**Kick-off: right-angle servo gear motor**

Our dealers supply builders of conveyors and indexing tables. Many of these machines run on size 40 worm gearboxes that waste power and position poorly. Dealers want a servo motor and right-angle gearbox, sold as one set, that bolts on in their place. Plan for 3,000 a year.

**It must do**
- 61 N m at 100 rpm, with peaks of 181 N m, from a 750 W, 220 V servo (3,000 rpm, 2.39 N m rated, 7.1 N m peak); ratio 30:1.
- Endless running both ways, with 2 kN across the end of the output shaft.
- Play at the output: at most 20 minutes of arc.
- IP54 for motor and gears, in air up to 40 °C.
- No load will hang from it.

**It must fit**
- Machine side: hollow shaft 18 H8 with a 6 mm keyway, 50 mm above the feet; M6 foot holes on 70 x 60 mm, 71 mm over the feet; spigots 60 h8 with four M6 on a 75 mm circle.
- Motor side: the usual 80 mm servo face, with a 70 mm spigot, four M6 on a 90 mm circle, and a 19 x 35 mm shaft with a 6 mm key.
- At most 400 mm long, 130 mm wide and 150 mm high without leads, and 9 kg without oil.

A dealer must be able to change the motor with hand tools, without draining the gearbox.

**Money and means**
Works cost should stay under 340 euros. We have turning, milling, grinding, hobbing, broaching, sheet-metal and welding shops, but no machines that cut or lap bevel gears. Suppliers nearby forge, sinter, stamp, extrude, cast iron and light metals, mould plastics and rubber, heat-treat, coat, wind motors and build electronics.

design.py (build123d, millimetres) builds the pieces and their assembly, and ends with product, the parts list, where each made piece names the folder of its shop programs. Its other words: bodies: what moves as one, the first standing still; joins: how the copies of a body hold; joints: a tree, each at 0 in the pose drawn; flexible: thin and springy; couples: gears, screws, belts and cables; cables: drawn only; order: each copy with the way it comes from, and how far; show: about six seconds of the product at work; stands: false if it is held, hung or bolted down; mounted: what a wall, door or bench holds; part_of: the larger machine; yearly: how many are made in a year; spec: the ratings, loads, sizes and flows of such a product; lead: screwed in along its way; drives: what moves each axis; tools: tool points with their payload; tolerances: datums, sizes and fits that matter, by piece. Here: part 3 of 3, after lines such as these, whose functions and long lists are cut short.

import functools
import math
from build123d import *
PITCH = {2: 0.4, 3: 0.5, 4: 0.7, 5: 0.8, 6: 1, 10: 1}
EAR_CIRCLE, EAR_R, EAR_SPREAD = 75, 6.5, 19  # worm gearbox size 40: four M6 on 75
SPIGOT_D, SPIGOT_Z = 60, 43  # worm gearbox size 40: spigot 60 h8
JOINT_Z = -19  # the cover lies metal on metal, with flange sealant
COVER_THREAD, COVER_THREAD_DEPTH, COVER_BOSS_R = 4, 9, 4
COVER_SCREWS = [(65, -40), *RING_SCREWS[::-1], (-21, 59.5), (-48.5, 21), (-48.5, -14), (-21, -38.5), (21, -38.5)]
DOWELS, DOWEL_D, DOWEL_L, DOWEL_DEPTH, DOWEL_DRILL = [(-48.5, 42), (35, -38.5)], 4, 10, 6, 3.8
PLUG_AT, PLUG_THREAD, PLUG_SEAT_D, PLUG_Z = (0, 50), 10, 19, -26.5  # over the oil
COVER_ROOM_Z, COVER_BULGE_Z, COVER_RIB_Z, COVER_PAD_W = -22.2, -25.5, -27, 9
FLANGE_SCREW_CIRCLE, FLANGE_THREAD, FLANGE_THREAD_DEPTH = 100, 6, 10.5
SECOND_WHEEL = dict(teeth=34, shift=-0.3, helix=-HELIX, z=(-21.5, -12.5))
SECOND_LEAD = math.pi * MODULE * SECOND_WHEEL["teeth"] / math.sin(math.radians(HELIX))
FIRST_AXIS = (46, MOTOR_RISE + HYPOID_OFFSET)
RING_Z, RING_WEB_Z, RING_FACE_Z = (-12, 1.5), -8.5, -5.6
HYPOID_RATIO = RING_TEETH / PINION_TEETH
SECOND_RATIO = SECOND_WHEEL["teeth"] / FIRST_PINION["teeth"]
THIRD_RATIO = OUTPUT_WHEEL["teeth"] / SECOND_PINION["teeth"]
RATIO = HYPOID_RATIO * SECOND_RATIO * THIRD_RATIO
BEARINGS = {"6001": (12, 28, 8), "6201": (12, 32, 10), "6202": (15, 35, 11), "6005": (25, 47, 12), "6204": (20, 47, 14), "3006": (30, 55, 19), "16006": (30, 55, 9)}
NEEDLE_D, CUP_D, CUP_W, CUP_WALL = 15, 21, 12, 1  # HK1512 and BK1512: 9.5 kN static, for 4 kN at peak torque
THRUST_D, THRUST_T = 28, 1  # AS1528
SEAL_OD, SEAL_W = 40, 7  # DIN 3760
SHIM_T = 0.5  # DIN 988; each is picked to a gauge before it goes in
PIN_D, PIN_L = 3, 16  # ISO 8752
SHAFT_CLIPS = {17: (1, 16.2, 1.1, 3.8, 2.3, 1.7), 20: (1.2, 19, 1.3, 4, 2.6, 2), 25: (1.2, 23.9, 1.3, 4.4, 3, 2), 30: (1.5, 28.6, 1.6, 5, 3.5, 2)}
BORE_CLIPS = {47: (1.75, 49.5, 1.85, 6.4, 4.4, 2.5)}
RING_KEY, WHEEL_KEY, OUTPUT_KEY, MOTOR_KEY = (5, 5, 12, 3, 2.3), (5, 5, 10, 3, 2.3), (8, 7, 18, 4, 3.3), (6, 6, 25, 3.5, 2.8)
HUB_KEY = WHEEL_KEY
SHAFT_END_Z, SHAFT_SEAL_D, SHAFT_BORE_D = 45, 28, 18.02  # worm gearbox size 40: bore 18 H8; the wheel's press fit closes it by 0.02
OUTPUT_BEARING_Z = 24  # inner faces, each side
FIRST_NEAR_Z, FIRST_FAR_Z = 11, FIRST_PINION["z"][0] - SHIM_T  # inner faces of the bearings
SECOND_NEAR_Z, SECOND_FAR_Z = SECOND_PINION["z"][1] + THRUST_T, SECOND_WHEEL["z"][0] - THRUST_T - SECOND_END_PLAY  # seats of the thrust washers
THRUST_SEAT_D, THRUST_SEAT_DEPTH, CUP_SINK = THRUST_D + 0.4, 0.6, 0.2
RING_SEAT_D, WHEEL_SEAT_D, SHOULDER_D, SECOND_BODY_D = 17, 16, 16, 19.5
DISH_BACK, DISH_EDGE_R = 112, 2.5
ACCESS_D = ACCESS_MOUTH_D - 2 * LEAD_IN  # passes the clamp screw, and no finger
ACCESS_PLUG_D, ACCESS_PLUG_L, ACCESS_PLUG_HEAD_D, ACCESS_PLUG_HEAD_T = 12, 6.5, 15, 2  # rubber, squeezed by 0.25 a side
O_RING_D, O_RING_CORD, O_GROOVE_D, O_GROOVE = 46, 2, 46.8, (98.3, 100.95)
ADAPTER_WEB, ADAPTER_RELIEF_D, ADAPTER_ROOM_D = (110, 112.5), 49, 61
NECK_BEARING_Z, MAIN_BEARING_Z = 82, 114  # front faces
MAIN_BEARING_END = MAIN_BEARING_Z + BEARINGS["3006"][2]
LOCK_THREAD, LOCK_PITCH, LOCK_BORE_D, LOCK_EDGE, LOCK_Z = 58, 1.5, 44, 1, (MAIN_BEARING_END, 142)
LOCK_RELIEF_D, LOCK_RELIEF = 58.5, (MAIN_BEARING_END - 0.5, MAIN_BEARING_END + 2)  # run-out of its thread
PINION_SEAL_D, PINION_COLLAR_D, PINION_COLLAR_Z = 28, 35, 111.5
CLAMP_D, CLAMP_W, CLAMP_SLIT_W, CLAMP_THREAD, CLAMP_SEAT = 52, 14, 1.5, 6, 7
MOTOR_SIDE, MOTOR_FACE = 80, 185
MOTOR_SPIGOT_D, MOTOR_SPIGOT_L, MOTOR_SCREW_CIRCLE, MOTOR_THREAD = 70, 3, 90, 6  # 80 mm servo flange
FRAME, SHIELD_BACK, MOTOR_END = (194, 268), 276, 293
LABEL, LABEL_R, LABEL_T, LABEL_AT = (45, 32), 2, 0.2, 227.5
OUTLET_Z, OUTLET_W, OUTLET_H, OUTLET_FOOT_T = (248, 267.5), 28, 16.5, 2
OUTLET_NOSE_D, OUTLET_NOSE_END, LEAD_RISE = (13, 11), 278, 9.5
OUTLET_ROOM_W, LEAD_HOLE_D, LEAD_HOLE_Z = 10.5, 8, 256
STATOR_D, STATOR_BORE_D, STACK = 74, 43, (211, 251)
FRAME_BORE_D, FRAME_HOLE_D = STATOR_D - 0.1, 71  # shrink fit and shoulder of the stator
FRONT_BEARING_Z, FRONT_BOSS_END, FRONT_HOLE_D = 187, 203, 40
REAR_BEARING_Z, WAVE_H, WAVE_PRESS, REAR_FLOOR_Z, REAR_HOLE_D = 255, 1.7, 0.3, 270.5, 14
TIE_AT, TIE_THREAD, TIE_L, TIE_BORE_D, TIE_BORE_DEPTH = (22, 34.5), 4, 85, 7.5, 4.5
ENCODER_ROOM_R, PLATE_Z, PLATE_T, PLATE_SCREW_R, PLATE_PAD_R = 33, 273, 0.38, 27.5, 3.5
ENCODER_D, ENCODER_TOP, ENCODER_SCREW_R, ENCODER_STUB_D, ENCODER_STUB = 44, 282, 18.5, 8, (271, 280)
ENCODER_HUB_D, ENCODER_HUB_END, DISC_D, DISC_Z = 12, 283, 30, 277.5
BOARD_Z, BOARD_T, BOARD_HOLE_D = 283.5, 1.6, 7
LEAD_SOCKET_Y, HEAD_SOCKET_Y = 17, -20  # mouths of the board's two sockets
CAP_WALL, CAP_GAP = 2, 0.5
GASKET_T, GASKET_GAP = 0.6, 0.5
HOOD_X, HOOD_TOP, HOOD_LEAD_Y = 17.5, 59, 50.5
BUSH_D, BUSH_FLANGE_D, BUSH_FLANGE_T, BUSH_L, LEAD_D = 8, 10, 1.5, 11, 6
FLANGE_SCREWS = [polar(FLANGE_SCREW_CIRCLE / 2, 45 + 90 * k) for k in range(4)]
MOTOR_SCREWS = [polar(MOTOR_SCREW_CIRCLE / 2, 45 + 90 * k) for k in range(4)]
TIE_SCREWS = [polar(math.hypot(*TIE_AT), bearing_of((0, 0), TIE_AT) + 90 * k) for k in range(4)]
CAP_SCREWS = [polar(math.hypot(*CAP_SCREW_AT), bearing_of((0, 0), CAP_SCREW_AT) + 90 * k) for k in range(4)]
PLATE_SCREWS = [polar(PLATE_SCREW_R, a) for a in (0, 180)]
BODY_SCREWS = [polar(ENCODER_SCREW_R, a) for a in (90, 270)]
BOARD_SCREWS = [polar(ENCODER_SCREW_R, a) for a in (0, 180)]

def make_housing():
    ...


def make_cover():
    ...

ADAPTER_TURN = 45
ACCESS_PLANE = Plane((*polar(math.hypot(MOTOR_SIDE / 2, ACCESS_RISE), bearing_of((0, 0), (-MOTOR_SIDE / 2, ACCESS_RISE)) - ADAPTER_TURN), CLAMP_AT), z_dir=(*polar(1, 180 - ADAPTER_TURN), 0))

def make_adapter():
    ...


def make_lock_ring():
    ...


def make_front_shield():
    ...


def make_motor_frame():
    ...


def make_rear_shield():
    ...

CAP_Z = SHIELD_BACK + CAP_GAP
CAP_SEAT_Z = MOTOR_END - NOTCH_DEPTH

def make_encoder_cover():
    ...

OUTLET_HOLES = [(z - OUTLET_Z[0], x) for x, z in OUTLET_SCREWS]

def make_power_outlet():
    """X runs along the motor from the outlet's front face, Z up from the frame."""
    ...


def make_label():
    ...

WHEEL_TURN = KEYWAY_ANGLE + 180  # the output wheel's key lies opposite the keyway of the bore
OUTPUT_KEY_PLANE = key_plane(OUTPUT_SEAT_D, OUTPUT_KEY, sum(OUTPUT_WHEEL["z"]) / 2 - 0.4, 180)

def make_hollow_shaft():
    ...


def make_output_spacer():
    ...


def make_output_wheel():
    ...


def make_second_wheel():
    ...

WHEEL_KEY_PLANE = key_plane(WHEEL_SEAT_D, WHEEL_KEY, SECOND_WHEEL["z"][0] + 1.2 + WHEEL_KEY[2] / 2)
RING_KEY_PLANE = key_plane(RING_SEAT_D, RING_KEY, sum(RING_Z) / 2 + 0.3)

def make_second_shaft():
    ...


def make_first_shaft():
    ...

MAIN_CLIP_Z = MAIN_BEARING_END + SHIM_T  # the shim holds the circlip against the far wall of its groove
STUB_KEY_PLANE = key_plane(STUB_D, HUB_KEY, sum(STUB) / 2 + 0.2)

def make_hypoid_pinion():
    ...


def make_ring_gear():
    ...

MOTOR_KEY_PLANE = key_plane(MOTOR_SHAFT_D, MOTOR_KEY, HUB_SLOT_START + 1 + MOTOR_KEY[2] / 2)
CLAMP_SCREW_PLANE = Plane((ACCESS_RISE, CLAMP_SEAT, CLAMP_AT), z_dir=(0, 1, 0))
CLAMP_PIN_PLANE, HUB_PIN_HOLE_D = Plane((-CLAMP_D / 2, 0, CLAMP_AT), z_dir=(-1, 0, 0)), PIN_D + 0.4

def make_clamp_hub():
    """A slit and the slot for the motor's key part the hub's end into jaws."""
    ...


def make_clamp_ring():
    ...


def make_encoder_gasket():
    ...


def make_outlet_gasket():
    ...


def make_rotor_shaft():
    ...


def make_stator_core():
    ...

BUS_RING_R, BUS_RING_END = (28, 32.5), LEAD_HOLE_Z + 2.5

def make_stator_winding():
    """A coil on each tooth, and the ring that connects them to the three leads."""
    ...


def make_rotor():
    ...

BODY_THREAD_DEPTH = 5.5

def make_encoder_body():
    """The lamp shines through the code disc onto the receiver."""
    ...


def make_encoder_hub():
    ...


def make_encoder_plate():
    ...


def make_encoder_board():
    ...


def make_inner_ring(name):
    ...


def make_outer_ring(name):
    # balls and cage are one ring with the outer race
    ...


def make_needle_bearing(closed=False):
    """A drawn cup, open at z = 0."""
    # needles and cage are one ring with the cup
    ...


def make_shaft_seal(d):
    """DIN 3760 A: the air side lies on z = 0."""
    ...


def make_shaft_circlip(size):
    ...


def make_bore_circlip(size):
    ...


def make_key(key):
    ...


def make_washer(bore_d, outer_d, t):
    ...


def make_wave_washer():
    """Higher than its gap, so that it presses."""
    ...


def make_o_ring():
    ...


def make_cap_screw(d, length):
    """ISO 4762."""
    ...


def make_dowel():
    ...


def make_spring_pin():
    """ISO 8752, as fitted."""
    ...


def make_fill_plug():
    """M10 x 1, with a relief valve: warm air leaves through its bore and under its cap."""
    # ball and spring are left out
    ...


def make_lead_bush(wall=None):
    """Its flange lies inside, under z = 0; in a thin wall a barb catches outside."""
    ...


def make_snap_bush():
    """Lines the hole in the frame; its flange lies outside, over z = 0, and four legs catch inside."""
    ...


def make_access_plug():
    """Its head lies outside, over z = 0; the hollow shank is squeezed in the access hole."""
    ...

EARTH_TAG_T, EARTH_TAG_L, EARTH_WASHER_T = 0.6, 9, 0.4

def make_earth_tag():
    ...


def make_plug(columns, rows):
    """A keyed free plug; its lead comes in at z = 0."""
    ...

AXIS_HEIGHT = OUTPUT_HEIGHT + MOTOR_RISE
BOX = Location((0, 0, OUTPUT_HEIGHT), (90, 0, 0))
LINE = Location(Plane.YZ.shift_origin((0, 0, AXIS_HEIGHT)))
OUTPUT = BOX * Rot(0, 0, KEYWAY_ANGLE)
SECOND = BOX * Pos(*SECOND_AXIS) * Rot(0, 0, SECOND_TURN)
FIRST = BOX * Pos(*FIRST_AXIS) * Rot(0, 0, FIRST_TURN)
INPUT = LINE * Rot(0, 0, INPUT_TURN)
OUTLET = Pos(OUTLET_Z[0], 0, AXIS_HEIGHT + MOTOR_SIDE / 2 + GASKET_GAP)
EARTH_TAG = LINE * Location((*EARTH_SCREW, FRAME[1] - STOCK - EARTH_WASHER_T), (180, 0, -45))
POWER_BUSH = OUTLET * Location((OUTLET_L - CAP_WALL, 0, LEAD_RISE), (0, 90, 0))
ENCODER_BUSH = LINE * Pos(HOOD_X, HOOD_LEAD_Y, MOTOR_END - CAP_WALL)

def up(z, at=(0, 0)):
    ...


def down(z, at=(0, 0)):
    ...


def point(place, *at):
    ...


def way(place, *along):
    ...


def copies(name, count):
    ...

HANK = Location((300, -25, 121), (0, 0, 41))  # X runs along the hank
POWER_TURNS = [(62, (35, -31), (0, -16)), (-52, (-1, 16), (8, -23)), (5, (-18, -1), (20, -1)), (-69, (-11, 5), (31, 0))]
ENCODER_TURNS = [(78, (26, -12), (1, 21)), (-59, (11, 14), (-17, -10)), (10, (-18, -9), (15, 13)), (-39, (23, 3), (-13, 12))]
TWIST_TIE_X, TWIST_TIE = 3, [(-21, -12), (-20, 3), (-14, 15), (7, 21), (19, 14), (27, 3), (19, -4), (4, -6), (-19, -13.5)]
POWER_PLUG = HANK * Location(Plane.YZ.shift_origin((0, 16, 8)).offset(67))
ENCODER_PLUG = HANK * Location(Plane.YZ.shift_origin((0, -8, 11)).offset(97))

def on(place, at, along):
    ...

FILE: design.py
def lead(bush, turns, plug):
    """From inside the motor through its bush, to and fro in the hank, into its plug."""
    through = [on(bush, (0, 0, -BUSH_FLANGE_T), (0, 0, 1)), on(bush, (0, 0, BUSH_L + 2), (0, 0, 1))]
    for x, start, end in turns:
        out, across = math.copysign(1, x), Vector(0, *end) - Vector(0, *start)
        apex = Vector(x + out * across.length / 2, *start) + across / 2
        through += [on(HANK, (x, *start), (out, 0, 0)), on(HANK, apex, across.normalized()), on(HANK, (x, *end), (-out, 0, 0))]
    return {"d": LEAD_D, "finish": "black rubber", "through": [*through, on(plug, (0, 0, 0), (0, 0, 1))]}


def twist_tie():
    """Once round the hank."""
    places = [Vector(TWIST_TIE_X, *at) for at in TWIST_TIE]
    around = zip([places[-2], *places], places, [*places[1:], places[1]])
    return {"d": 1.2, "finish": "black plastic", "through": [on(HANK, at, (after - before).normalized()) for before, at, after in around]}


if __name__ == "__main__":
    inner = {name: make_inner_ring(name) for name in BEARINGS}
    outer = {name: make_outer_ring(name) for name in BEARINGS}
    output_seal, input_seal = make_shaft_seal(SHAFT_SEAL_D), make_shaft_seal(PINION_SEAL_D)
    dowel = make_dowel()
    shim_30, thrust_washer = make_washer(30, 42, SHIM_T), make_washer(NEEDLE_D + 0.1, THRUST_D, THRUST_T)
    cover_screw, adapter_screw, motor_screw = make_cap_screw(COVER_THREAD, 16), make_cap_screw(FLANGE_THREAD, 18), make_cap_screw(MOTOR_THREAD, 20)
    tie_screw, cap_screw, outlet_screw = make_cap_screw(TIE_THREAD, TIE_L), make_cap_screw(3, 16), make_cap_screw(3, 6)
    short_screw, body_screw, board_screw = make_cap_screw(3, 5), make_cap_screw(2, 5), make_cap_screw(2, 6)
    output_far_z, first_far_z = -OUTPUT_BEARING_Z - BEARINGS["16006"][2], FIRST_FAR_Z - BEARINGS["6201"][2]
    assembly = Compound(children=[
        BOX * make_housing(),  # Housing-1
        BOX * make_cover(),  # Cover-1
        *[BOX * up(JOINT_Z + DOWEL_DEPTH - DOWEL_L, at) * dowel for at in DOWELS],  # Dowel
        *[BOX * down(COVER_RIB_Z, at) * cover_screw for at in COVER_SCREWS],  # Cover screw
        BOX * down(PLUG_Z, PLUG_AT) * make_washer(PLUG_THREAD + 0.2, 14, 1),  # Plug ring-1
        BOX * down(PLUG_Z - 1, PLUG_AT) * make_fill_plug(),  # Fill plug-1
        BOX * down(SPIGOT_Z) * output_seal,  # Output seal-1
        BOX * up(-SPIGOT_Z) * output_seal,  # Output seal-2
        OUTPUT * make_hollow_shaft(),  # Hollow shaft-1
        OUTPUT * OUTPUT_KEY_PLANE.location * make_key(OUTPUT_KEY),  # Output key-1
        BOX * Rot(0, 0, WHEEL_TURN) * make_output_wheel(),  # Output wheel-1
        OUTPUT * make_output_spacer(),  # Output spacer-1
        *[OUTPUT * up(z) * inner["16006"] for z in (OUTPUT_BEARING_Z, output_far_z)],  # Bearing 16006 inner
        *[OUTPUT * up(z) * outer["16006"] for z in (OUTPUT_BEARING_Z, output_far_z)],  # Bearing 16006 outer
        OUTPUT * up(-OUTPUT_BEARING_Z) * shim_30,  # Output shim-1
        SECOND * make_second_shaft(),  # Second shaft-1
        SECOND * WHEEL_KEY_PLANE.location * make_key(WHEEL_KEY),  # Wheel key-1
        SECOND * make_second_wheel(),  # Second wheel-1
        *[SECOND * place * thrust_washer for place in (down(SECOND_NEAR_Z), down(SECOND_WHEEL["z"][0]))],  # Thrust washer
        SECOND * up(SECOND_NEAR_Z + CUP_SINK) * make_needle_bearing(),  # Bearing HK1512-1
        SECOND * down(SECOND_FAR_Z - CUP_SINK) * make_needle_bearing(closed=True),  # Bearing BK1512-1
        FIRST * make_first_shaft(),  # First shaft-1
        FIRST * RING_KEY_PLANE.location * make_key(RING_KEY),  # Key 5 x 12-1
        FIRST * make_ring_gear(),  # Ring gear-1
        FIRST * up(RING_Z[1]) * make_shaft_circlip(RING_SEAT_D),  # Circlip 17-1
        FIRST * up(FIRST_FAR_Z) * make_washer(12, 18, SHIM_T),  # First shim-1
        FIRST * up(first_far_z) * inner["6201"],  # Bearing 6201 inner-1
        FIRST * up(first_far_z) * outer["6201"],  # Bearing 6201 outer-1
        FIRST * up(FIRST_NEAR_Z) * inner["6001"],  # Bearing 6001 inner-1
        FIRST * up(FIRST_NEAR_Z) * outer["6001"],  # Bearing 6001 outer-1
        BOX * up(FIRST_NEAR_Z + BEARINGS["6001"][2], FIRST_AXIS) * make_washer(20, 28, SHIM_T),  # Ring gear shim-1
        LINE * Rot(0, 0, ADAPTER_TURN) * make_adapter(),  # Adapter-1
        LINE * up(sum(O_GROOVE) / 2) * make_o_ring(),  # O-ring-1
        *[LINE * up(DISH_BACK, at) * adapter_screw for at in FLANGE_SCREWS],  # Adapter screw
        *[LINE * down(ADAPTER_WEB[0] - k * SEAL_W) * input_seal for k in range(2)],  # Input seal
        INPUT * make_hypoid_pinion(),  # Hypoid pinion-1
        INPUT * up(NECK_BEARING_Z) * inner["6005"],  # Bearing 6005 inner-1
        INPUT * up(NECK_BEARING_Z) * outer["6005"],  # Bearing 6005 outer-1
        INPUT * down(NECK_BEARING_Z) * make_shaft_circlip(25),  # Circlip 25-1
        INPUT * up(MAIN_BEARING_Z) * inner["3006"],  # Bearing 3006 inner-1
        INPUT * up(MAIN_BEARING_Z) * outer["3006"],  # Bearing 3006 outer-1
        INPUT * up(MAIN_BEARING_END) * shim_30,  # Pinion shim-1
        INPUT * up(MAIN_CLIP_Z) * make_shaft_circlip(30),  # Circlip 30-1
        LINE * make_lock_ring(),  # Lock ring-1
        INPUT * STUB_KEY_PLANE.location * make_key(HUB_KEY),  # Hub key-1
        INPUT * make_clamp_hub(),  # Clamp hub-1
        INPUT * make_clamp_ring(),  # Clamp ring-1
        INPUT * CLAMP_PIN_PLANE.location * make_spring_pin(),  # Clamp pin-1
        INPUT * CLAMP_SCREW_PLANE.location * make_cap_screw(CLAMP_THREAD, 20),  # Clamp screw-1
        LINE * make_front_shield(),  # Front shield-1
        *[LINE * up(FRAME[0], at) * motor_screw for at in MOTOR_SCREWS],  # Motor screw
        LINE * Rot(0, 0, ADAPTER_TURN) * ACCESS_PLANE.location * make_access_plug(),  # Access plug-1
        *[LINE * down(MOTOR_FACE + TIE_BORE_DEPTH, at) * tie_screw for at in TIE_SCREWS],  # Tie screw
        LINE * make_motor_frame(),  # Motor frame-1
        LINE * make_stator_core(),  # Stator core-1
        LINE * make_stator_winding(),  # Stator winding-1
        INPUT * make_rotor(),  # Rotor-1
        INPUT * make_rotor_shaft(),  # Rotor shaft-1
        INPUT * MOTOR_KEY_PLANE.location * make_key(MOTOR_KEY),  # Motor key-1
        INPUT * up(FRONT_BEARING_Z) * inner["6204"],  # Bearing 6204 inner-1
        INPUT * up(FRONT_BEARING_Z) * outer["6204"],  # Bearing 6204 outer-1
        INPUT * down(FRONT_BEARING_Z) * make_shaft_circlip(20),  # Circlip 20-1
        LINE * down(FRONT_BEARING_Z) * make_bore_circlip(47),  # Bore circlip 47-1
        INPUT * up(REAR_BEARING_Z) * inner["6202"],  # Bearing 6202 inner-1
        INPUT * up(REAR_BEARING_Z) * outer["6202"],  # Bearing 6202 outer-1
        LINE * up(REAR_BEARING_Z + BEARINGS["6202"][2] - WAVE_PRESS / 2) * make_wave_washer(),  # Wave washer-1
        LINE * make_rear_shield(),  # Rear shield-1
        EARTH_TAG * down(0) * make_washer(3.2, 6, EARTH_WASHER_T),  # Earth washer-1
        EARTH_TAG * make_earth_tag(),  # Earth tag-1
        EARTH_TAG * up(EARTH_TAG_T) * short_screw,  # Earth screw-1
        LINE * up(PLATE_Z) * make_encoder_plate(),  # Encoder plate-1
        *[LINE * up(PLATE_Z + PLATE_T, at) * short_screw for at in PLATE_SCREWS],  # Plate screw
        LINE * make_encoder_body(),  # Encoder body-1
        INPUT * make_encoder_hub(),  # Encoder hub-1
        INPUT * up(ENCODER_HUB_END) * make_cap_screw(3, 10),  # Centre screw-1
        *[LINE * down(PLATE_Z, at) * body_screw for at in BODY_SCREWS],  # Body screw
        LINE * up(BOARD_Z) * make_encoder_board(),  # Encoder board-1
        *[LINE * up(BOARD_Z + BOARD_T, at) * board_screw for at in BOARD_SCREWS],  # Board screw
        LINE * up((SHIELD_BACK + CAP_Z - GASKET_T) / 2) * make_encoder_gasket(),  # Encoder gasket-1
        LINE * make_encoder_cover(),  # Encoder cover-1
        *[LINE * up(CAP_SEAT_Z, at) * cap_screw for at in CAP_SCREWS],  # Encoder cover screw
        OUTLET * up(-(GASKET_GAP + GASKET_T) / 2) * make_outlet_gasket(),  # Outlet gasket-1
        OUTLET * make_power_outlet(),  # Power outlet-1
        *[OUTLET * up(OUTLET_FOOT_T, at) * outlet_screw for at in OUTLET_HOLES],  # Outlet screw
        OUTLET * up(-GASKET_GAP, (LEAD_HOLE_Z - OUTLET_Z[0], 0)) * make_snap_bush(),  # Wire bush-1
        POWER_BUSH * make_lead_bush(),  # Power lead bush-1
        ENCODER_BUSH * make_lead_bush(CAP_WALL),  # Encoder lead bush-1
        POWER_PLUG * make_plug(2, 2),  # Power plug-1
        ENCODER_PLUG * make_plug(5, 3),  # Encoder plug-1
        Location((LABEL_AT, -MOTOR_SIDE / 2, AXIS_HEIGHT), (90, 0, 0)) * make_label(),  # Label-1
    ])


# ================================================================ product
GREY, BLACK = "#a9b0aa paint", "black paint"
GEAR_STEEL, DIE_CAST = "case-hardening steel 16MnCr5", "aluminium A380"
MOTOR = "frameless servo motor 74 x 40, bore 22, 220 V 750 W, 3000 rpm, 2.39 N m"
ENCODER = "hollow-shaft optical encoder 44 mm with its own bearings, bore 8, 2500 lines with commutation tracks, 5 V"
MOTOR_TORQUE, MOTOR_PEAK, MOTOR_RPM, EFFICIENCY = 2.39, 7.1, 3000, 0.85
RATED, PEAK = round(MOTOR_TORQUE * RATIO * EFFICIENCY), round(MOTOR_PEAK * RATIO * EFFICIENCY)
NEAR, FAR, FRONT, REAR, ABOVE = [0, -1, 0], [0, 1, 0], [-1, 0, 0], [1, 0, 0], [0, 0, 1]


def made(name, material, finish, **more):
    return {name: {"folder": name.lower().replace(" ", "_"), "material": material, "finish": finish, **more}}


def steel(name):
    return {"bought": name, "material": "steel", "finish": "steel"}


def circlip(name):
    return {"bought": name, "material": "spring steel", "finish": "blackened steel", "flexible": True}


def key_name(key):
    return steel("parallel key DIN6885 A {} x {} x {}, steel C45".format(*key))


def bearing(name, grams=None, seals="", kind="deep groove"):
    """Both rings of a ball bearing; the outer one takes the weight of balls and cage."""
    if grams is None:
        return {f"Bearing {name} {ring}": {"bought": f"BEARING {name}"} for ring in ("inner", "outer")}
    sold_as = steel("{} ball bearing {}, {} x {} x {}".format(kind, name + seals, *BEARINGS[name]))
    return {f"Bearing {name} {ring}": {**sold_as, "grams": g} for ring, g in zip(("inner", "outer"), grams)}


def rings(name, number=1):
    return [f"Bearing {name} inner-{number}", f"Bearing {name} outer-{number}"]


def put(names, side=None, travel=None):
    step = {"put": [names] if isinstance(names, str) else names}
    return {**step, "from": side, "travel": travel} if side else step

def lock_thread(male, start):
    return [{"male": male, "d": LOCK_THREAD, "pitch": LOCK_PITCH, "from": [0, 0, start], "to": [0, 0, LOCK_Z[1]]}]


def hinge(name, place):
    return {"name": name, "type": "hinge", "on": "frame", "moves": name, "at": point(place, 0, 0, 0), "axis": way(place, 0, 0, 1)}


def wire(d, colour, *through):
    return {"d": d, "finish": f"{colour} plastic", "through": [on(LINE, at, along) for at, along in through]}


LEAD_START = OUTLET_Z[1] - CAP_WALL - BUSH_FLANGE_T
LEAD_Y = MOTOR_SIDE / 2 + GASKET_GAP + LEAD_RISE
STRAND_END = MOTOR_END - CAP_WALL - BUSH_FLANGE_T
SOCKET_Z = BOARD_Z + BOARD_T + 1.5

product = {
    "name": "Right-angle servo gear motor",
    "yearly": 3000,
    "part_of": "conveyor or servo axis of a machine",
    "stands": False,
    "mounted": ["Housing-1"],
    "pieces": {
        **made("Housing", DIE_CAST, GREY),
        **made("Cover", DIE_CAST, GREY),
        **made("Adapter", DIE_CAST, GREY, threads=lock_thread(False, LOCK_RELIEF[1])),
        **made("Lock ring", "steel C45", "blackened steel", threads=lock_thread(True, LOCK_Z[0])),
        **made("Hollow shaft", "alloy steel 42CrMo4", "steel"),
        **made("Output spacer", "mild steel S235", "steel"),
        **made("Output wheel", GEAR_STEEL, "steel"),
        **made("Second shaft", GEAR_STEEL, "steel"),
        **made("Second wheel", GEAR_STEEL, "steel"),
        **made("First shaft", GEAR_STEEL, "steel"),
        **made("Ring gear", GEAR_STEEL, "steel"),
        **made("Hypoid pinion", GEAR_STEEL, "steel"),
        **made("Clamp hub", "alloy steel 42CrMo4", "steel"),
        **made("Clamp ring", "steel C45", "blackened steel"),
        **made("Front shield", DIE_CAST, BLACK),
        **made("Motor frame", "aluminium 6063-T6", BLACK),
        **made("Rear shield", DIE_CAST, BLACK),
        **made("Rotor shaft", "steel C45", "steel"),
        **made("Encoder plate", "stainless spring steel 301", "stainless steel", flexible=True),
        **made("Encoder board", "FR4", "green"),
        **made("Encoder gasket", "rubber NBR", "black rubber"),
        **made("Encoder cover", "PA6-GF30", "black plastic"),
        **made("Outlet gasket", "rubber NBR", "black rubber"),
        **made("Power outlet", "PA6-GF30", "black plastic"),
        **made("Label", "PET", "white plastic"),
        **bearing("6001"), **bearing("6201"), **bearing("6005"),
        **bearing("6202", (16, 29), "-2RS"), **bearing("6204", (38, 68), "-2RS"),
        **bearing("3006", (58, 102), "-2RS", "double-row angular-contact"), **bearing("16006", (30, 55)),
        "Bearing HK1512": {**steel(f"drawn cup needle bearing HK1512, {NEEDLE_D} x {CUP_D} x {CUP_W}"), "grams": 11},
        "Bearing BK1512": {**steel(f"drawn cup needle bearing BK1512, closed end, {NEEDLE_D} x {CUP_D} x {CUP_W}"), "grams": 13},
        "Thrust washer": steel(f"hardened thrust washer AS1528, {NEEDLE_D} x {THRUST_D} x {THRUST_T}"),
        "Stator core": {"bought": MOTOR, "material": "laminated silicon steel", "finish": "steel", "grams": 570},
        "Stator winding": {"bought": MOTOR, "material": "copper, potted", "finish": "copper", "grams": 330},
        "Rotor": {"bought": MOTOR, "material": "steel ring with neodymium magnets", "finish": "nickel", "grams": 295},
        "Encoder body": {"bought": ENCODER, "material": "PPS-GF40", "finish": "black plastic", "grams": 15, "threads": [
            *[{"male": False, "d": 2, "pitch": PITCH[2], "from": [*at, BOARD_Z], "to": [*at, BOARD_Z - BODY_THREAD_DEPTH]} for at in BOARD_SCREWS],
            *[{"male": False, "d": 2, "pitch": PITCH[2], "from": [*at, PLATE_Z + PLATE_T], "to": [*at, PLATE_Z + PLATE_T + BODY_THREAD_DEPTH]} for at in BODY_SCREWS]]},
        "Encoder hub": {"bought": ENCODER, "material": "aluminium with a glass disc", "finish": "aluminium", "grams": 4},
        "Output seal": {"bought": "rotary shaft seal 28 x 40 x 7, type A, nbr", "material": "rubber", "finish": "black rubber", "grams": 9.9},
        "Input seal": {"bought": "rotary shaft seal 28 x 40 x 7, type A, fkm", "material": "rubber FKM", "finish": "brown rubber", "grams": 10},
        "O-ring": {"bought": f"ORING {O_RING_D}x{O_RING_CORD}"},
        "Fill plug": {"bought": "vent plug M10x1 with pressure relief valve, opens at 0.1 bar, hexagon 12", "material": "brass", "finish": "brass", "threads": [{"male": True, "d": PLUG_THREAD, "pitch": PITCH[PLUG_THREAD], "from": [0, 0, -1.5], "to": [0, 0, -8]}]},
        "Plug ring": {"bought": "flat sealing ring DIN 7603 10 x 14 x 1, copper, for M10", "material": "copper", "finish": "copper"},
        "Dowel": steel("hardened dowel pin 4 m6 x 10, steel, ISO 8734"),
        "Output key": key_name(OUTPUT_KEY),
        "Wheel key": key_name(WHEEL_KEY),
        "Key 5 x 12": key_name(RING_KEY),
        "Hub key": key_name(HUB_KEY),
        "Motor key": key_name(MOTOR_KEY),
        "Clamp pin": {"bought": f"slotted spring pin ISO 8752 {PIN_D} x {PIN_L}, heavy duty", "material": "spring steel", "finish": "blackened steel", "flexible": True},
        **{f"Circlip {d}": circlip(f"shaft circlip DIN 471 {d} x {t}, groove {groove} x {width}") for d, (t, groove, width, *_) in SHAFT_CLIPS.items()},
        **{f"Bore circlip {d}": circlip(f"bore circlip DIN 472 {d} x {t}, groove {groove} x {width}") for d, (t, groove, width, *_) in BORE_CLIPS.items()},
        "Output shim": steel("shim ring 30 x 42 x 0.5, steel, DIN 988"),
        "Ring gear shim": steel("shim ring 20 x 28 x 0.5, steel, DIN 988"),
        "First shim": steel("shim ring 12 x 18 x 0.5, steel, DIN 988"),
        "Pinion shim": steel("shim ring 30 x 42 x 0.5, steel, DIN 988"),
        "Wave washer": {**circlip("wave spring washer for bearing 6202, 34.6 x 29 x 0.4, free height 3, 60 N at 1.7"), "grams": 0.9},
        "Cover screw": {"bought": "ISO4762 M4x16"},
        "Adapter screw": {"bought": "ISO4762 M6x18", "finish": GREY},
        "Clamp screw": {"bought": "ISO4762 M6x20", "finish": "blackened steel"},
        "Motor screw": {"bought": "ISO4762 M6x20", "finish": "blackened steel"},
        "Tie screw": {"bought": f"ISO4762 M4x{TIE_L}"},
        "Encoder cover screw": {"bought": "ISO4762 M3x16", "finish": "blackened steel"},
        "Outlet screw": {"bought": "ISO4762 M3x6", "finish": "blackened steel"},
        "Earth screw": {"bought": "ISO4762 M3x5"},
        "Plate screw": {"bought": "ISO4762 M3x5"},
        "Centre screw": {"bought": "ISO4762 M3x10"},
        "Body screw": {"bought": "ISO4762 M2x5"},
        "Board screw": {"bought": "ISO4762 M2x6"},
        "Earth washer": steel("serrated lock washer DIN 6798 A 3.2 x 6 x 0.4, for M3"),  # its teeth, which bite through the paint, are left out
        "Earth tag": {"bought": "crimp ring terminal 0.75 mm2, M3", "material": "copper, tinned", "finish": "tinned"},
        "Wire bush": {"bought": "nylon snap-in cable bush, hole 8, bore 6.6", "material": "PA6", "finish": "black plastic"},
        "Power lead bush": {"bought": "rubber cord grip bush, hole 8, round cord 6", "material": "rubber", "finish": "black rubber"},
        "Encoder lead bush": {"bought": "rubber strain relief grommet, hole 8, wall 2, round cord 6", "material": "rubber", "finish": "black rubber"},
        "Access plug": {"bought": f"rubber push-in plug, hole {ACCESS_D}, shank {ACCESS_PLUG_D} x {ACCESS_PLUG_L}, head {ACCESS_PLUG_HEAD_D} x {ACCESS_PLUG_HEAD_T}", "material": "rubber", "finish": "black rubber"},
        "Power plug": {"bought": "4-pin servo power plug, 300 V 15 A", "material": "PA6", "finish": "black plastic", "grams": 4},
        "Encoder plug": {"bought": "15-pin servo encoder plug", "material": "PA6", "finish": "black plastic", "grams": 9},
    },
    "bodies": {
        "frame": ["Housing-1"],
        "output": ["Hollow shaft-1", "Output key-1", "Output wheel-1", "Output spacer-1", "Output shim-1", *copies("Bearing 16006 inner", 2)],
        "second": ["Second shaft-1", "Wheel key-1", "Second wheel-1", "Thrust washer-2"],
        "first": ["First shaft-1", "Key 5 x 12-1", "Ring gear-1", "Circlip 17-1", "First shim-1", "Bearing 6201 inner-1", "Bearing 6001 inner-1"],
        "input": ["Hypoid pinion-1", "Pinion shim-1", "Circlip 30-1", "Circlip 25-1", "Circlip 20-1", "Hub key-1", "Clamp hub-1", "Clamp ring-1", "Clamp pin-1", "Clamp screw-1", "Rotor shaft-1", "Motor key-1", "Rotor-1", "Encoder hub-1", "Centre screw-1", *[rings(name)[0] for name in ("6005", "3006", "6204", "6202")]],
    },
    "joins": [
        *[[a, b, "press"] for a, b in [
            ("Output wheel-1", "Hollow shaft-1"), ("Second wheel-1", "Second shaft-1"), ("Ring gear-1", "First shaft-1"), ("Clamp hub-1", "Hypoid pinion-1"),
            ("Rotor-1", "Rotor shaft-1"),
            ("Stator core-1", "Motor frame-1"),  # shrunk: the frame is warmed and the stator drops in, wet with retaining compound for 180 C, which isn't drawn
            *[(ring, "Hollow shaft-1") for ring in copies("Bearing 16006 inner", 2)],
            ("Bearing HK1512-1", "Housing-1"), ("Bearing BK1512-1", "Cover-1"), ("Clamp pin-1", "Clamp ring-1"),
            ("Bearing 6201 inner-1", "First shaft-1"), ("Bearing 6001 inner-1", "First shaft-1"),
            ("Bearing 6005 inner-1", "Hypoid pinion-1"), ("Bearing 3006 inner-1", "Hypoid pinion-1"),
            ("Bearing 6204 inner-1", "Rotor shaft-1"), ("Bearing 6202 inner-1", "Rotor shaft-1"),
            ("Output seal-1", "Housing-1"), ("Output seal-2", "Cover-1"), *[(seal, "Adapter-1") for seal in copies("Input seal", 2)],
            *[(dowel, "Housing-1") for dowel in copies("Dowel", 2)],
            ("Power lead bush-1", "Power outlet-1"), ("Access plug-1", "Adapter-1")]],
        ["Wire bush-1", "Motor frame-1", "snap"],
        ["Encoder lead bush-1", "Encoder cover-1", "snap"],
        ["Clamp ring-1", "Clamp hub-1", "clamp"],
        ["Clamp hub-1", "Rotor shaft-1", "clamp"],
        ["Label-1", "Motor frame-1", "glue"],
    ],
    # the stator's seat is bored close, so that the hot frame keeps its grip
    "tolerances": {"Motor frame": {"features": [{"at": [FRAME_BORE_D / 2, 0, sum(STACK) / 2], "size": "JS7"}]}},
    "joints": [hinge("output", OUTPUT), hinge("second", SECOND), hinge("first", FIRST), hinge("input", INPUT * up(MAIN_BEARING_Z))],
    "couples": [
        {"follows": "second", "drive": "output", "ratio": -THIRD_RATIO, "between": ["Second shaft-1", "Output wheel-1"]},
        {"follows": "first", "drive": "second", "ratio": -SECOND_RATIO, "between": ["First shaft-1", "Second wheel-1"]},
        {"follows": "input", "drive": "first", "ratio": HYPOID_RATIO, "between": ["Hypoid pinion-1", "Ring gear-1"]},
    ],
    "drives": [{"joint": "output", "by": ["Stator core-1", "Rotor-1"], "rated": RATED, "peak": PEAK, "speed": MOTOR_RPM * 6 / RATIO, "brake": False}],
    "tools": [{"on": "Hollow shaft-1", "at": point(BOX, 0, 0, SHAFT_END_Z), "payload_kg": 200}],  # no load is lifted: this is the 2 kN that the shaft may carry across its axis
    # Both rails come from a servo drive in the host machine's cabinet, whose emergency stop takes the torque off.
    # The breaker ahead of that drive is the fuse, and the drive's overload limit guards the winding.
    # Power: 220 V, three phases, 4.4 A rated and 13 A peak; 4-pin plug, lead 4 x 0.75 mm2, to the winding's bus ring and the earth tag.
    # Encoder: 5 V, 0.3 A; 15-pin plug, lead of seven pairs and a screen, to the board, whose line drivers send A, B, Z, U, V and W.
    # A flat cable joins the board to the encoder's lamp and receiver. There is no brake, fan or stop button on the gear motor.
    "cables": [
        lead(POWER_BUSH, POWER_TURNS, POWER_PLUG),
        lead(ENCODER_BUSH, ENCODER_TURNS, ENCODER_PLUG),
        twist_tie(),  # no cable, but the coated wire that holds the hank for shipping
        *[wire(1.8, colour, ((x, BUS_RING_R[1], LEAD_HOLE_Z - 1), (0, 1, 0)), ((x, LEAD_Y - 7, LEAD_HOLE_Z - 1), (0, 1, 0)), ((x, LEAD_Y + 0.5, LEAD_START), (0, 0, 1))) for x, colour in ((-1.9, "red"), (0, "blue"), (1.9, "black"))],
        {"d": 1.8, "finish": "green plastic", "through": [on(EARTH_TAG, (EARTH_TAG_L, 0, 1.45), (1, 0, 0)), on(LINE, (0, 38, LEAD_HOLE_Z + 2), (0, 1, 0)), on(LINE, (0, LEAD_Y - 1.5, LEAD_START), (0, 0, 1))]},
        *[wire(d, colour, ((x, LEAD_SOCKET_Y, SOCKET_Z), (0, 1, 0)), ((HOOD_X - 3 + aside, 37, STRAND_END - 8), (0.5, 0.85, -0.2)), ((HOOD_X + aside, HOOD_LEAD_Y, STRAND_END), (0, 0, 1)))
          for d, colour, x, aside in ((1, "red", 7, 2.3), (1, "black", 6, 1.3), (2.5, "grey", -1, -0.6))],
        wire(0.8, "white", ((0, HEAD_SOCKET_Y, SOCKET_Z), (0, -1, 0)), ((0, -ENCODER_D / 2 - 3.5, SOCKET_Z - 3.5), (0, 0, -1)), ((0, -ENCODER_D / 2, SOCKET_Z - 7), (0, 1, 0))),
    ],
    # The lock ring and every screw but the earth screw go in with medium thread locker, and the wires are crimped or soldered as their pieces go in
    "order": [
        {"group": "output set", "steps": [
            put("Hollow shaft-1"), put("Output key-1", way(OUTPUT, -1, 0, 0), 20), put("Output wheel-1", NEAR, 60), put("Output spacer-1", NEAR, 40), put(rings("16006"), NEAR, 30)]},
        {"group": "second set", "steps": [put("Second shaft-1"), put("Wheel key-1", way(SECOND, 1, 0, 0), 20), put("Second wheel-1", FAR, 30)]},
        {"group": "first set", "steps": [
            put("First shaft-1"), put("Key 5 x 12-1", way(FIRST, 1, 0, 0), 20), put("Ring gear-1", NEAR, 40), put("Circlip 17-1", NEAR, 30), put(rings("6001"), NEAR, 20)]},
        {"group": "pinion set", "steps": [
            put("Hypoid pinion-1"), put(rings("3006"), REAR, 40), put("Pinion shim-1", REAR, 30), put("Circlip 30-1", REAR, 30), put("Hub key-1", ABOVE, 20)]},
        # the clamp screw is left loose here, and tightened through the access hole once the motor is on
        {"group": "coupling", "steps": [put("Clamp hub-1"), put("Clamp ring-1", REAR, 25), put("Clamp pin-1", way(INPUT, -1, 0, 0), 20), put("Clamp screw-1", NEAR, 40)]},
        {"group": "input set", "steps": [
            # no oil reaches the rear seal: the room between the two is filled to two thirds with grease, which isn't drawn
            put("Adapter-1"), put("Input seal-1", FRONT, 20), put("Input seal-2", FRONT, 20), put("O-ring-1", FRONT, 15),
            put("@pinion set", REAR, 130), put("Lock ring-1", REAR, 60), put("@coupling", REAR, 60),
            put(rings("6005"), FRONT, 40), put("Circlip 25-1", FRONT, 30)]},
        {"group": "rotor set", "steps": [put("Rotor shaft-1"), put("Rotor-1", REAR, 80), put(rings("6202"), REAR, 30)]},
        {"group": "stator set", "steps": [put("Motor frame-1"), put(["Stator core-1", "Stator winding-1"], REAR, 70), put("Wire bush-1", ABOVE, 10)]},
        {"group": "rear set", "steps": [put("Rear shield-1"), put("Earth washer-1", FRONT, 20), put("Earth tag-1", FRONT, 20), put("Earth screw-1", FRONT, 20), put("Wave washer-1", FRONT, 20)]},
        {"group": "encoder", "steps": [put(["Encoder body-1", "Encoder hub-1"]), put("Encoder plate-1", FRONT, 10), put(copies("Body screw", 2), FRONT, 15)]},
        {"group": "cap", "steps": [put("Encoder cover-1"), put("Encoder lead bush-1", FRONT, 30)]},
        {"group": "outlet", "steps": [put("Power outlet-1"), {"put": ["Power lead bush-1"], "path": [[-BUSH_L, 0, 0], [0, 0, -20]]}]},
        {"group": "motor", "steps": [
            put("Front shield-1"), put(rings("6204"), FRONT, 25), put("Bore circlip 47-1", FRONT, 15), put("@rotor set", REAR, 60), put("Circlip 20-1", FRONT, 45),
            put("Motor key-1", ABOVE, 40), put("@stator set", REAR, 95), put("@rear set", REAR, 35), put(copies("Tie screw", 4), FRONT, 100),
            put("@encoder", REAR, 20), put("Centre screw-1", REAR, 20), put("Encoder board-1", REAR, 15), put(copies("Board screw", 2), REAR, 15),
            # a direct current holds the rotor on a pole, and the encoder is turned in its slots to the edge of track U before these two are tightened
            put(copies("Plate screw", 2), REAR, 20),
            put("Encoder gasket-1", REAR, 20), put("@cap", REAR, 30), put(copies("Encoder cover screw", 4), REAR, 30),
            put("Outlet gasket-1", ABOVE, 25), put("@outlet", ABOVE, 25), put(copies("Outlet screw", 4), ABOVE, 25), put("Label-1", NEAR, 10)]},
        {"group": "cover set", "steps": [put("Cover-1"), put("Bearing BK1512-1", NEAR, 25)]},
        put("Housing-1"),
        put("@input set", REAR, 50),
        # the corners of the block stand over these four: a ball-end driver reaches them, leaning by 12 degrees
        *[{"put": [screw], "path": [[20, 0, 0], [0, x / 2, y / 2]]} for screw, (x, y) in zip(copies("Adapter screw", 4), FLANGE_SCREWS)],
        # the housing lies open side up, and the shafts go in one by one
        put(copies("Dowel", 2), FAR, 30),
        put("Bearing HK1512-1", FAR, 70),
        put(["Thrust washer-1", "Ring gear shim-1"], FAR, 70),
        put("@output set", FAR, 90),
        put("@first set", FAR, 65),  # it lifts out again by itself, if the hypoid pair's play asks for another shim
        {**put("@second set", FAR, 70), "lead": -SECOND_LEAD, "at": point(SECOND, 0, 0, 0)},
        put(["Thrust washer-2", "First shim-1", "Output shim-1"], FAR, 30),
        put(rings("6201"), FAR, 20),  # both far bearings are warmed, and slide on
        put(rings("16006", 2), FAR, 30),
        put("@cover set", FAR, 35),  # its sealant isn't drawn
        put(copies("Cover screw", len(COVER_SCREWS)), FAR, 30),
        put("Output seal-1", NEAR, 15),
        put("Output seal-2", FAR, 15),
        put("Plug ring-1", FAR, 15),  # before it the gears are run in both ways, flushed and given 0.2 litres of hypoid oil, which aren't drawn
        put("Fill plug-1", FAR, 20),
        put("@motor", REAR, 45),
        *[{"put": [screw], "path": [[22, 0, 0], [0, x / 2, y / 2]]} for screw, (x, y) in zip(copies("Motor screw", 4), MOTOR_SCREWS)],
        put("Access plug-1", NEAR, 15),  # once the clamp screw is tight
        put(["Power plug-1", "Encoder plug-1"], ABOVE, 30),
    ],
    "show": [
        {"move": {"output": 180}, "seconds": 1.5},
        {"move": {"output": 90}, "seconds": 1},
        {"move": {"output": 720}, "seconds": 3.5, "steady": True},
    ],
    "spec": {
        "grams": 7600,
        "volts": 220, "watts": 750,
        "ip": 54,  # of motor, gear room and the coupling between them, whose access hole has a rubber plug; the plugs of the leads are bare
        "loads": [{"joint": "output", "newton_metres": RATED}, {"on": "Hollow shaft-1", "newtons": 2000, "way": [0, 0, -1], "at": point(BOX, 0, 0, SHAFT_END_Z)}],
        "mates": [["Housing-1", f"PCD {EAR_CIRCLE}"]],
    },
}
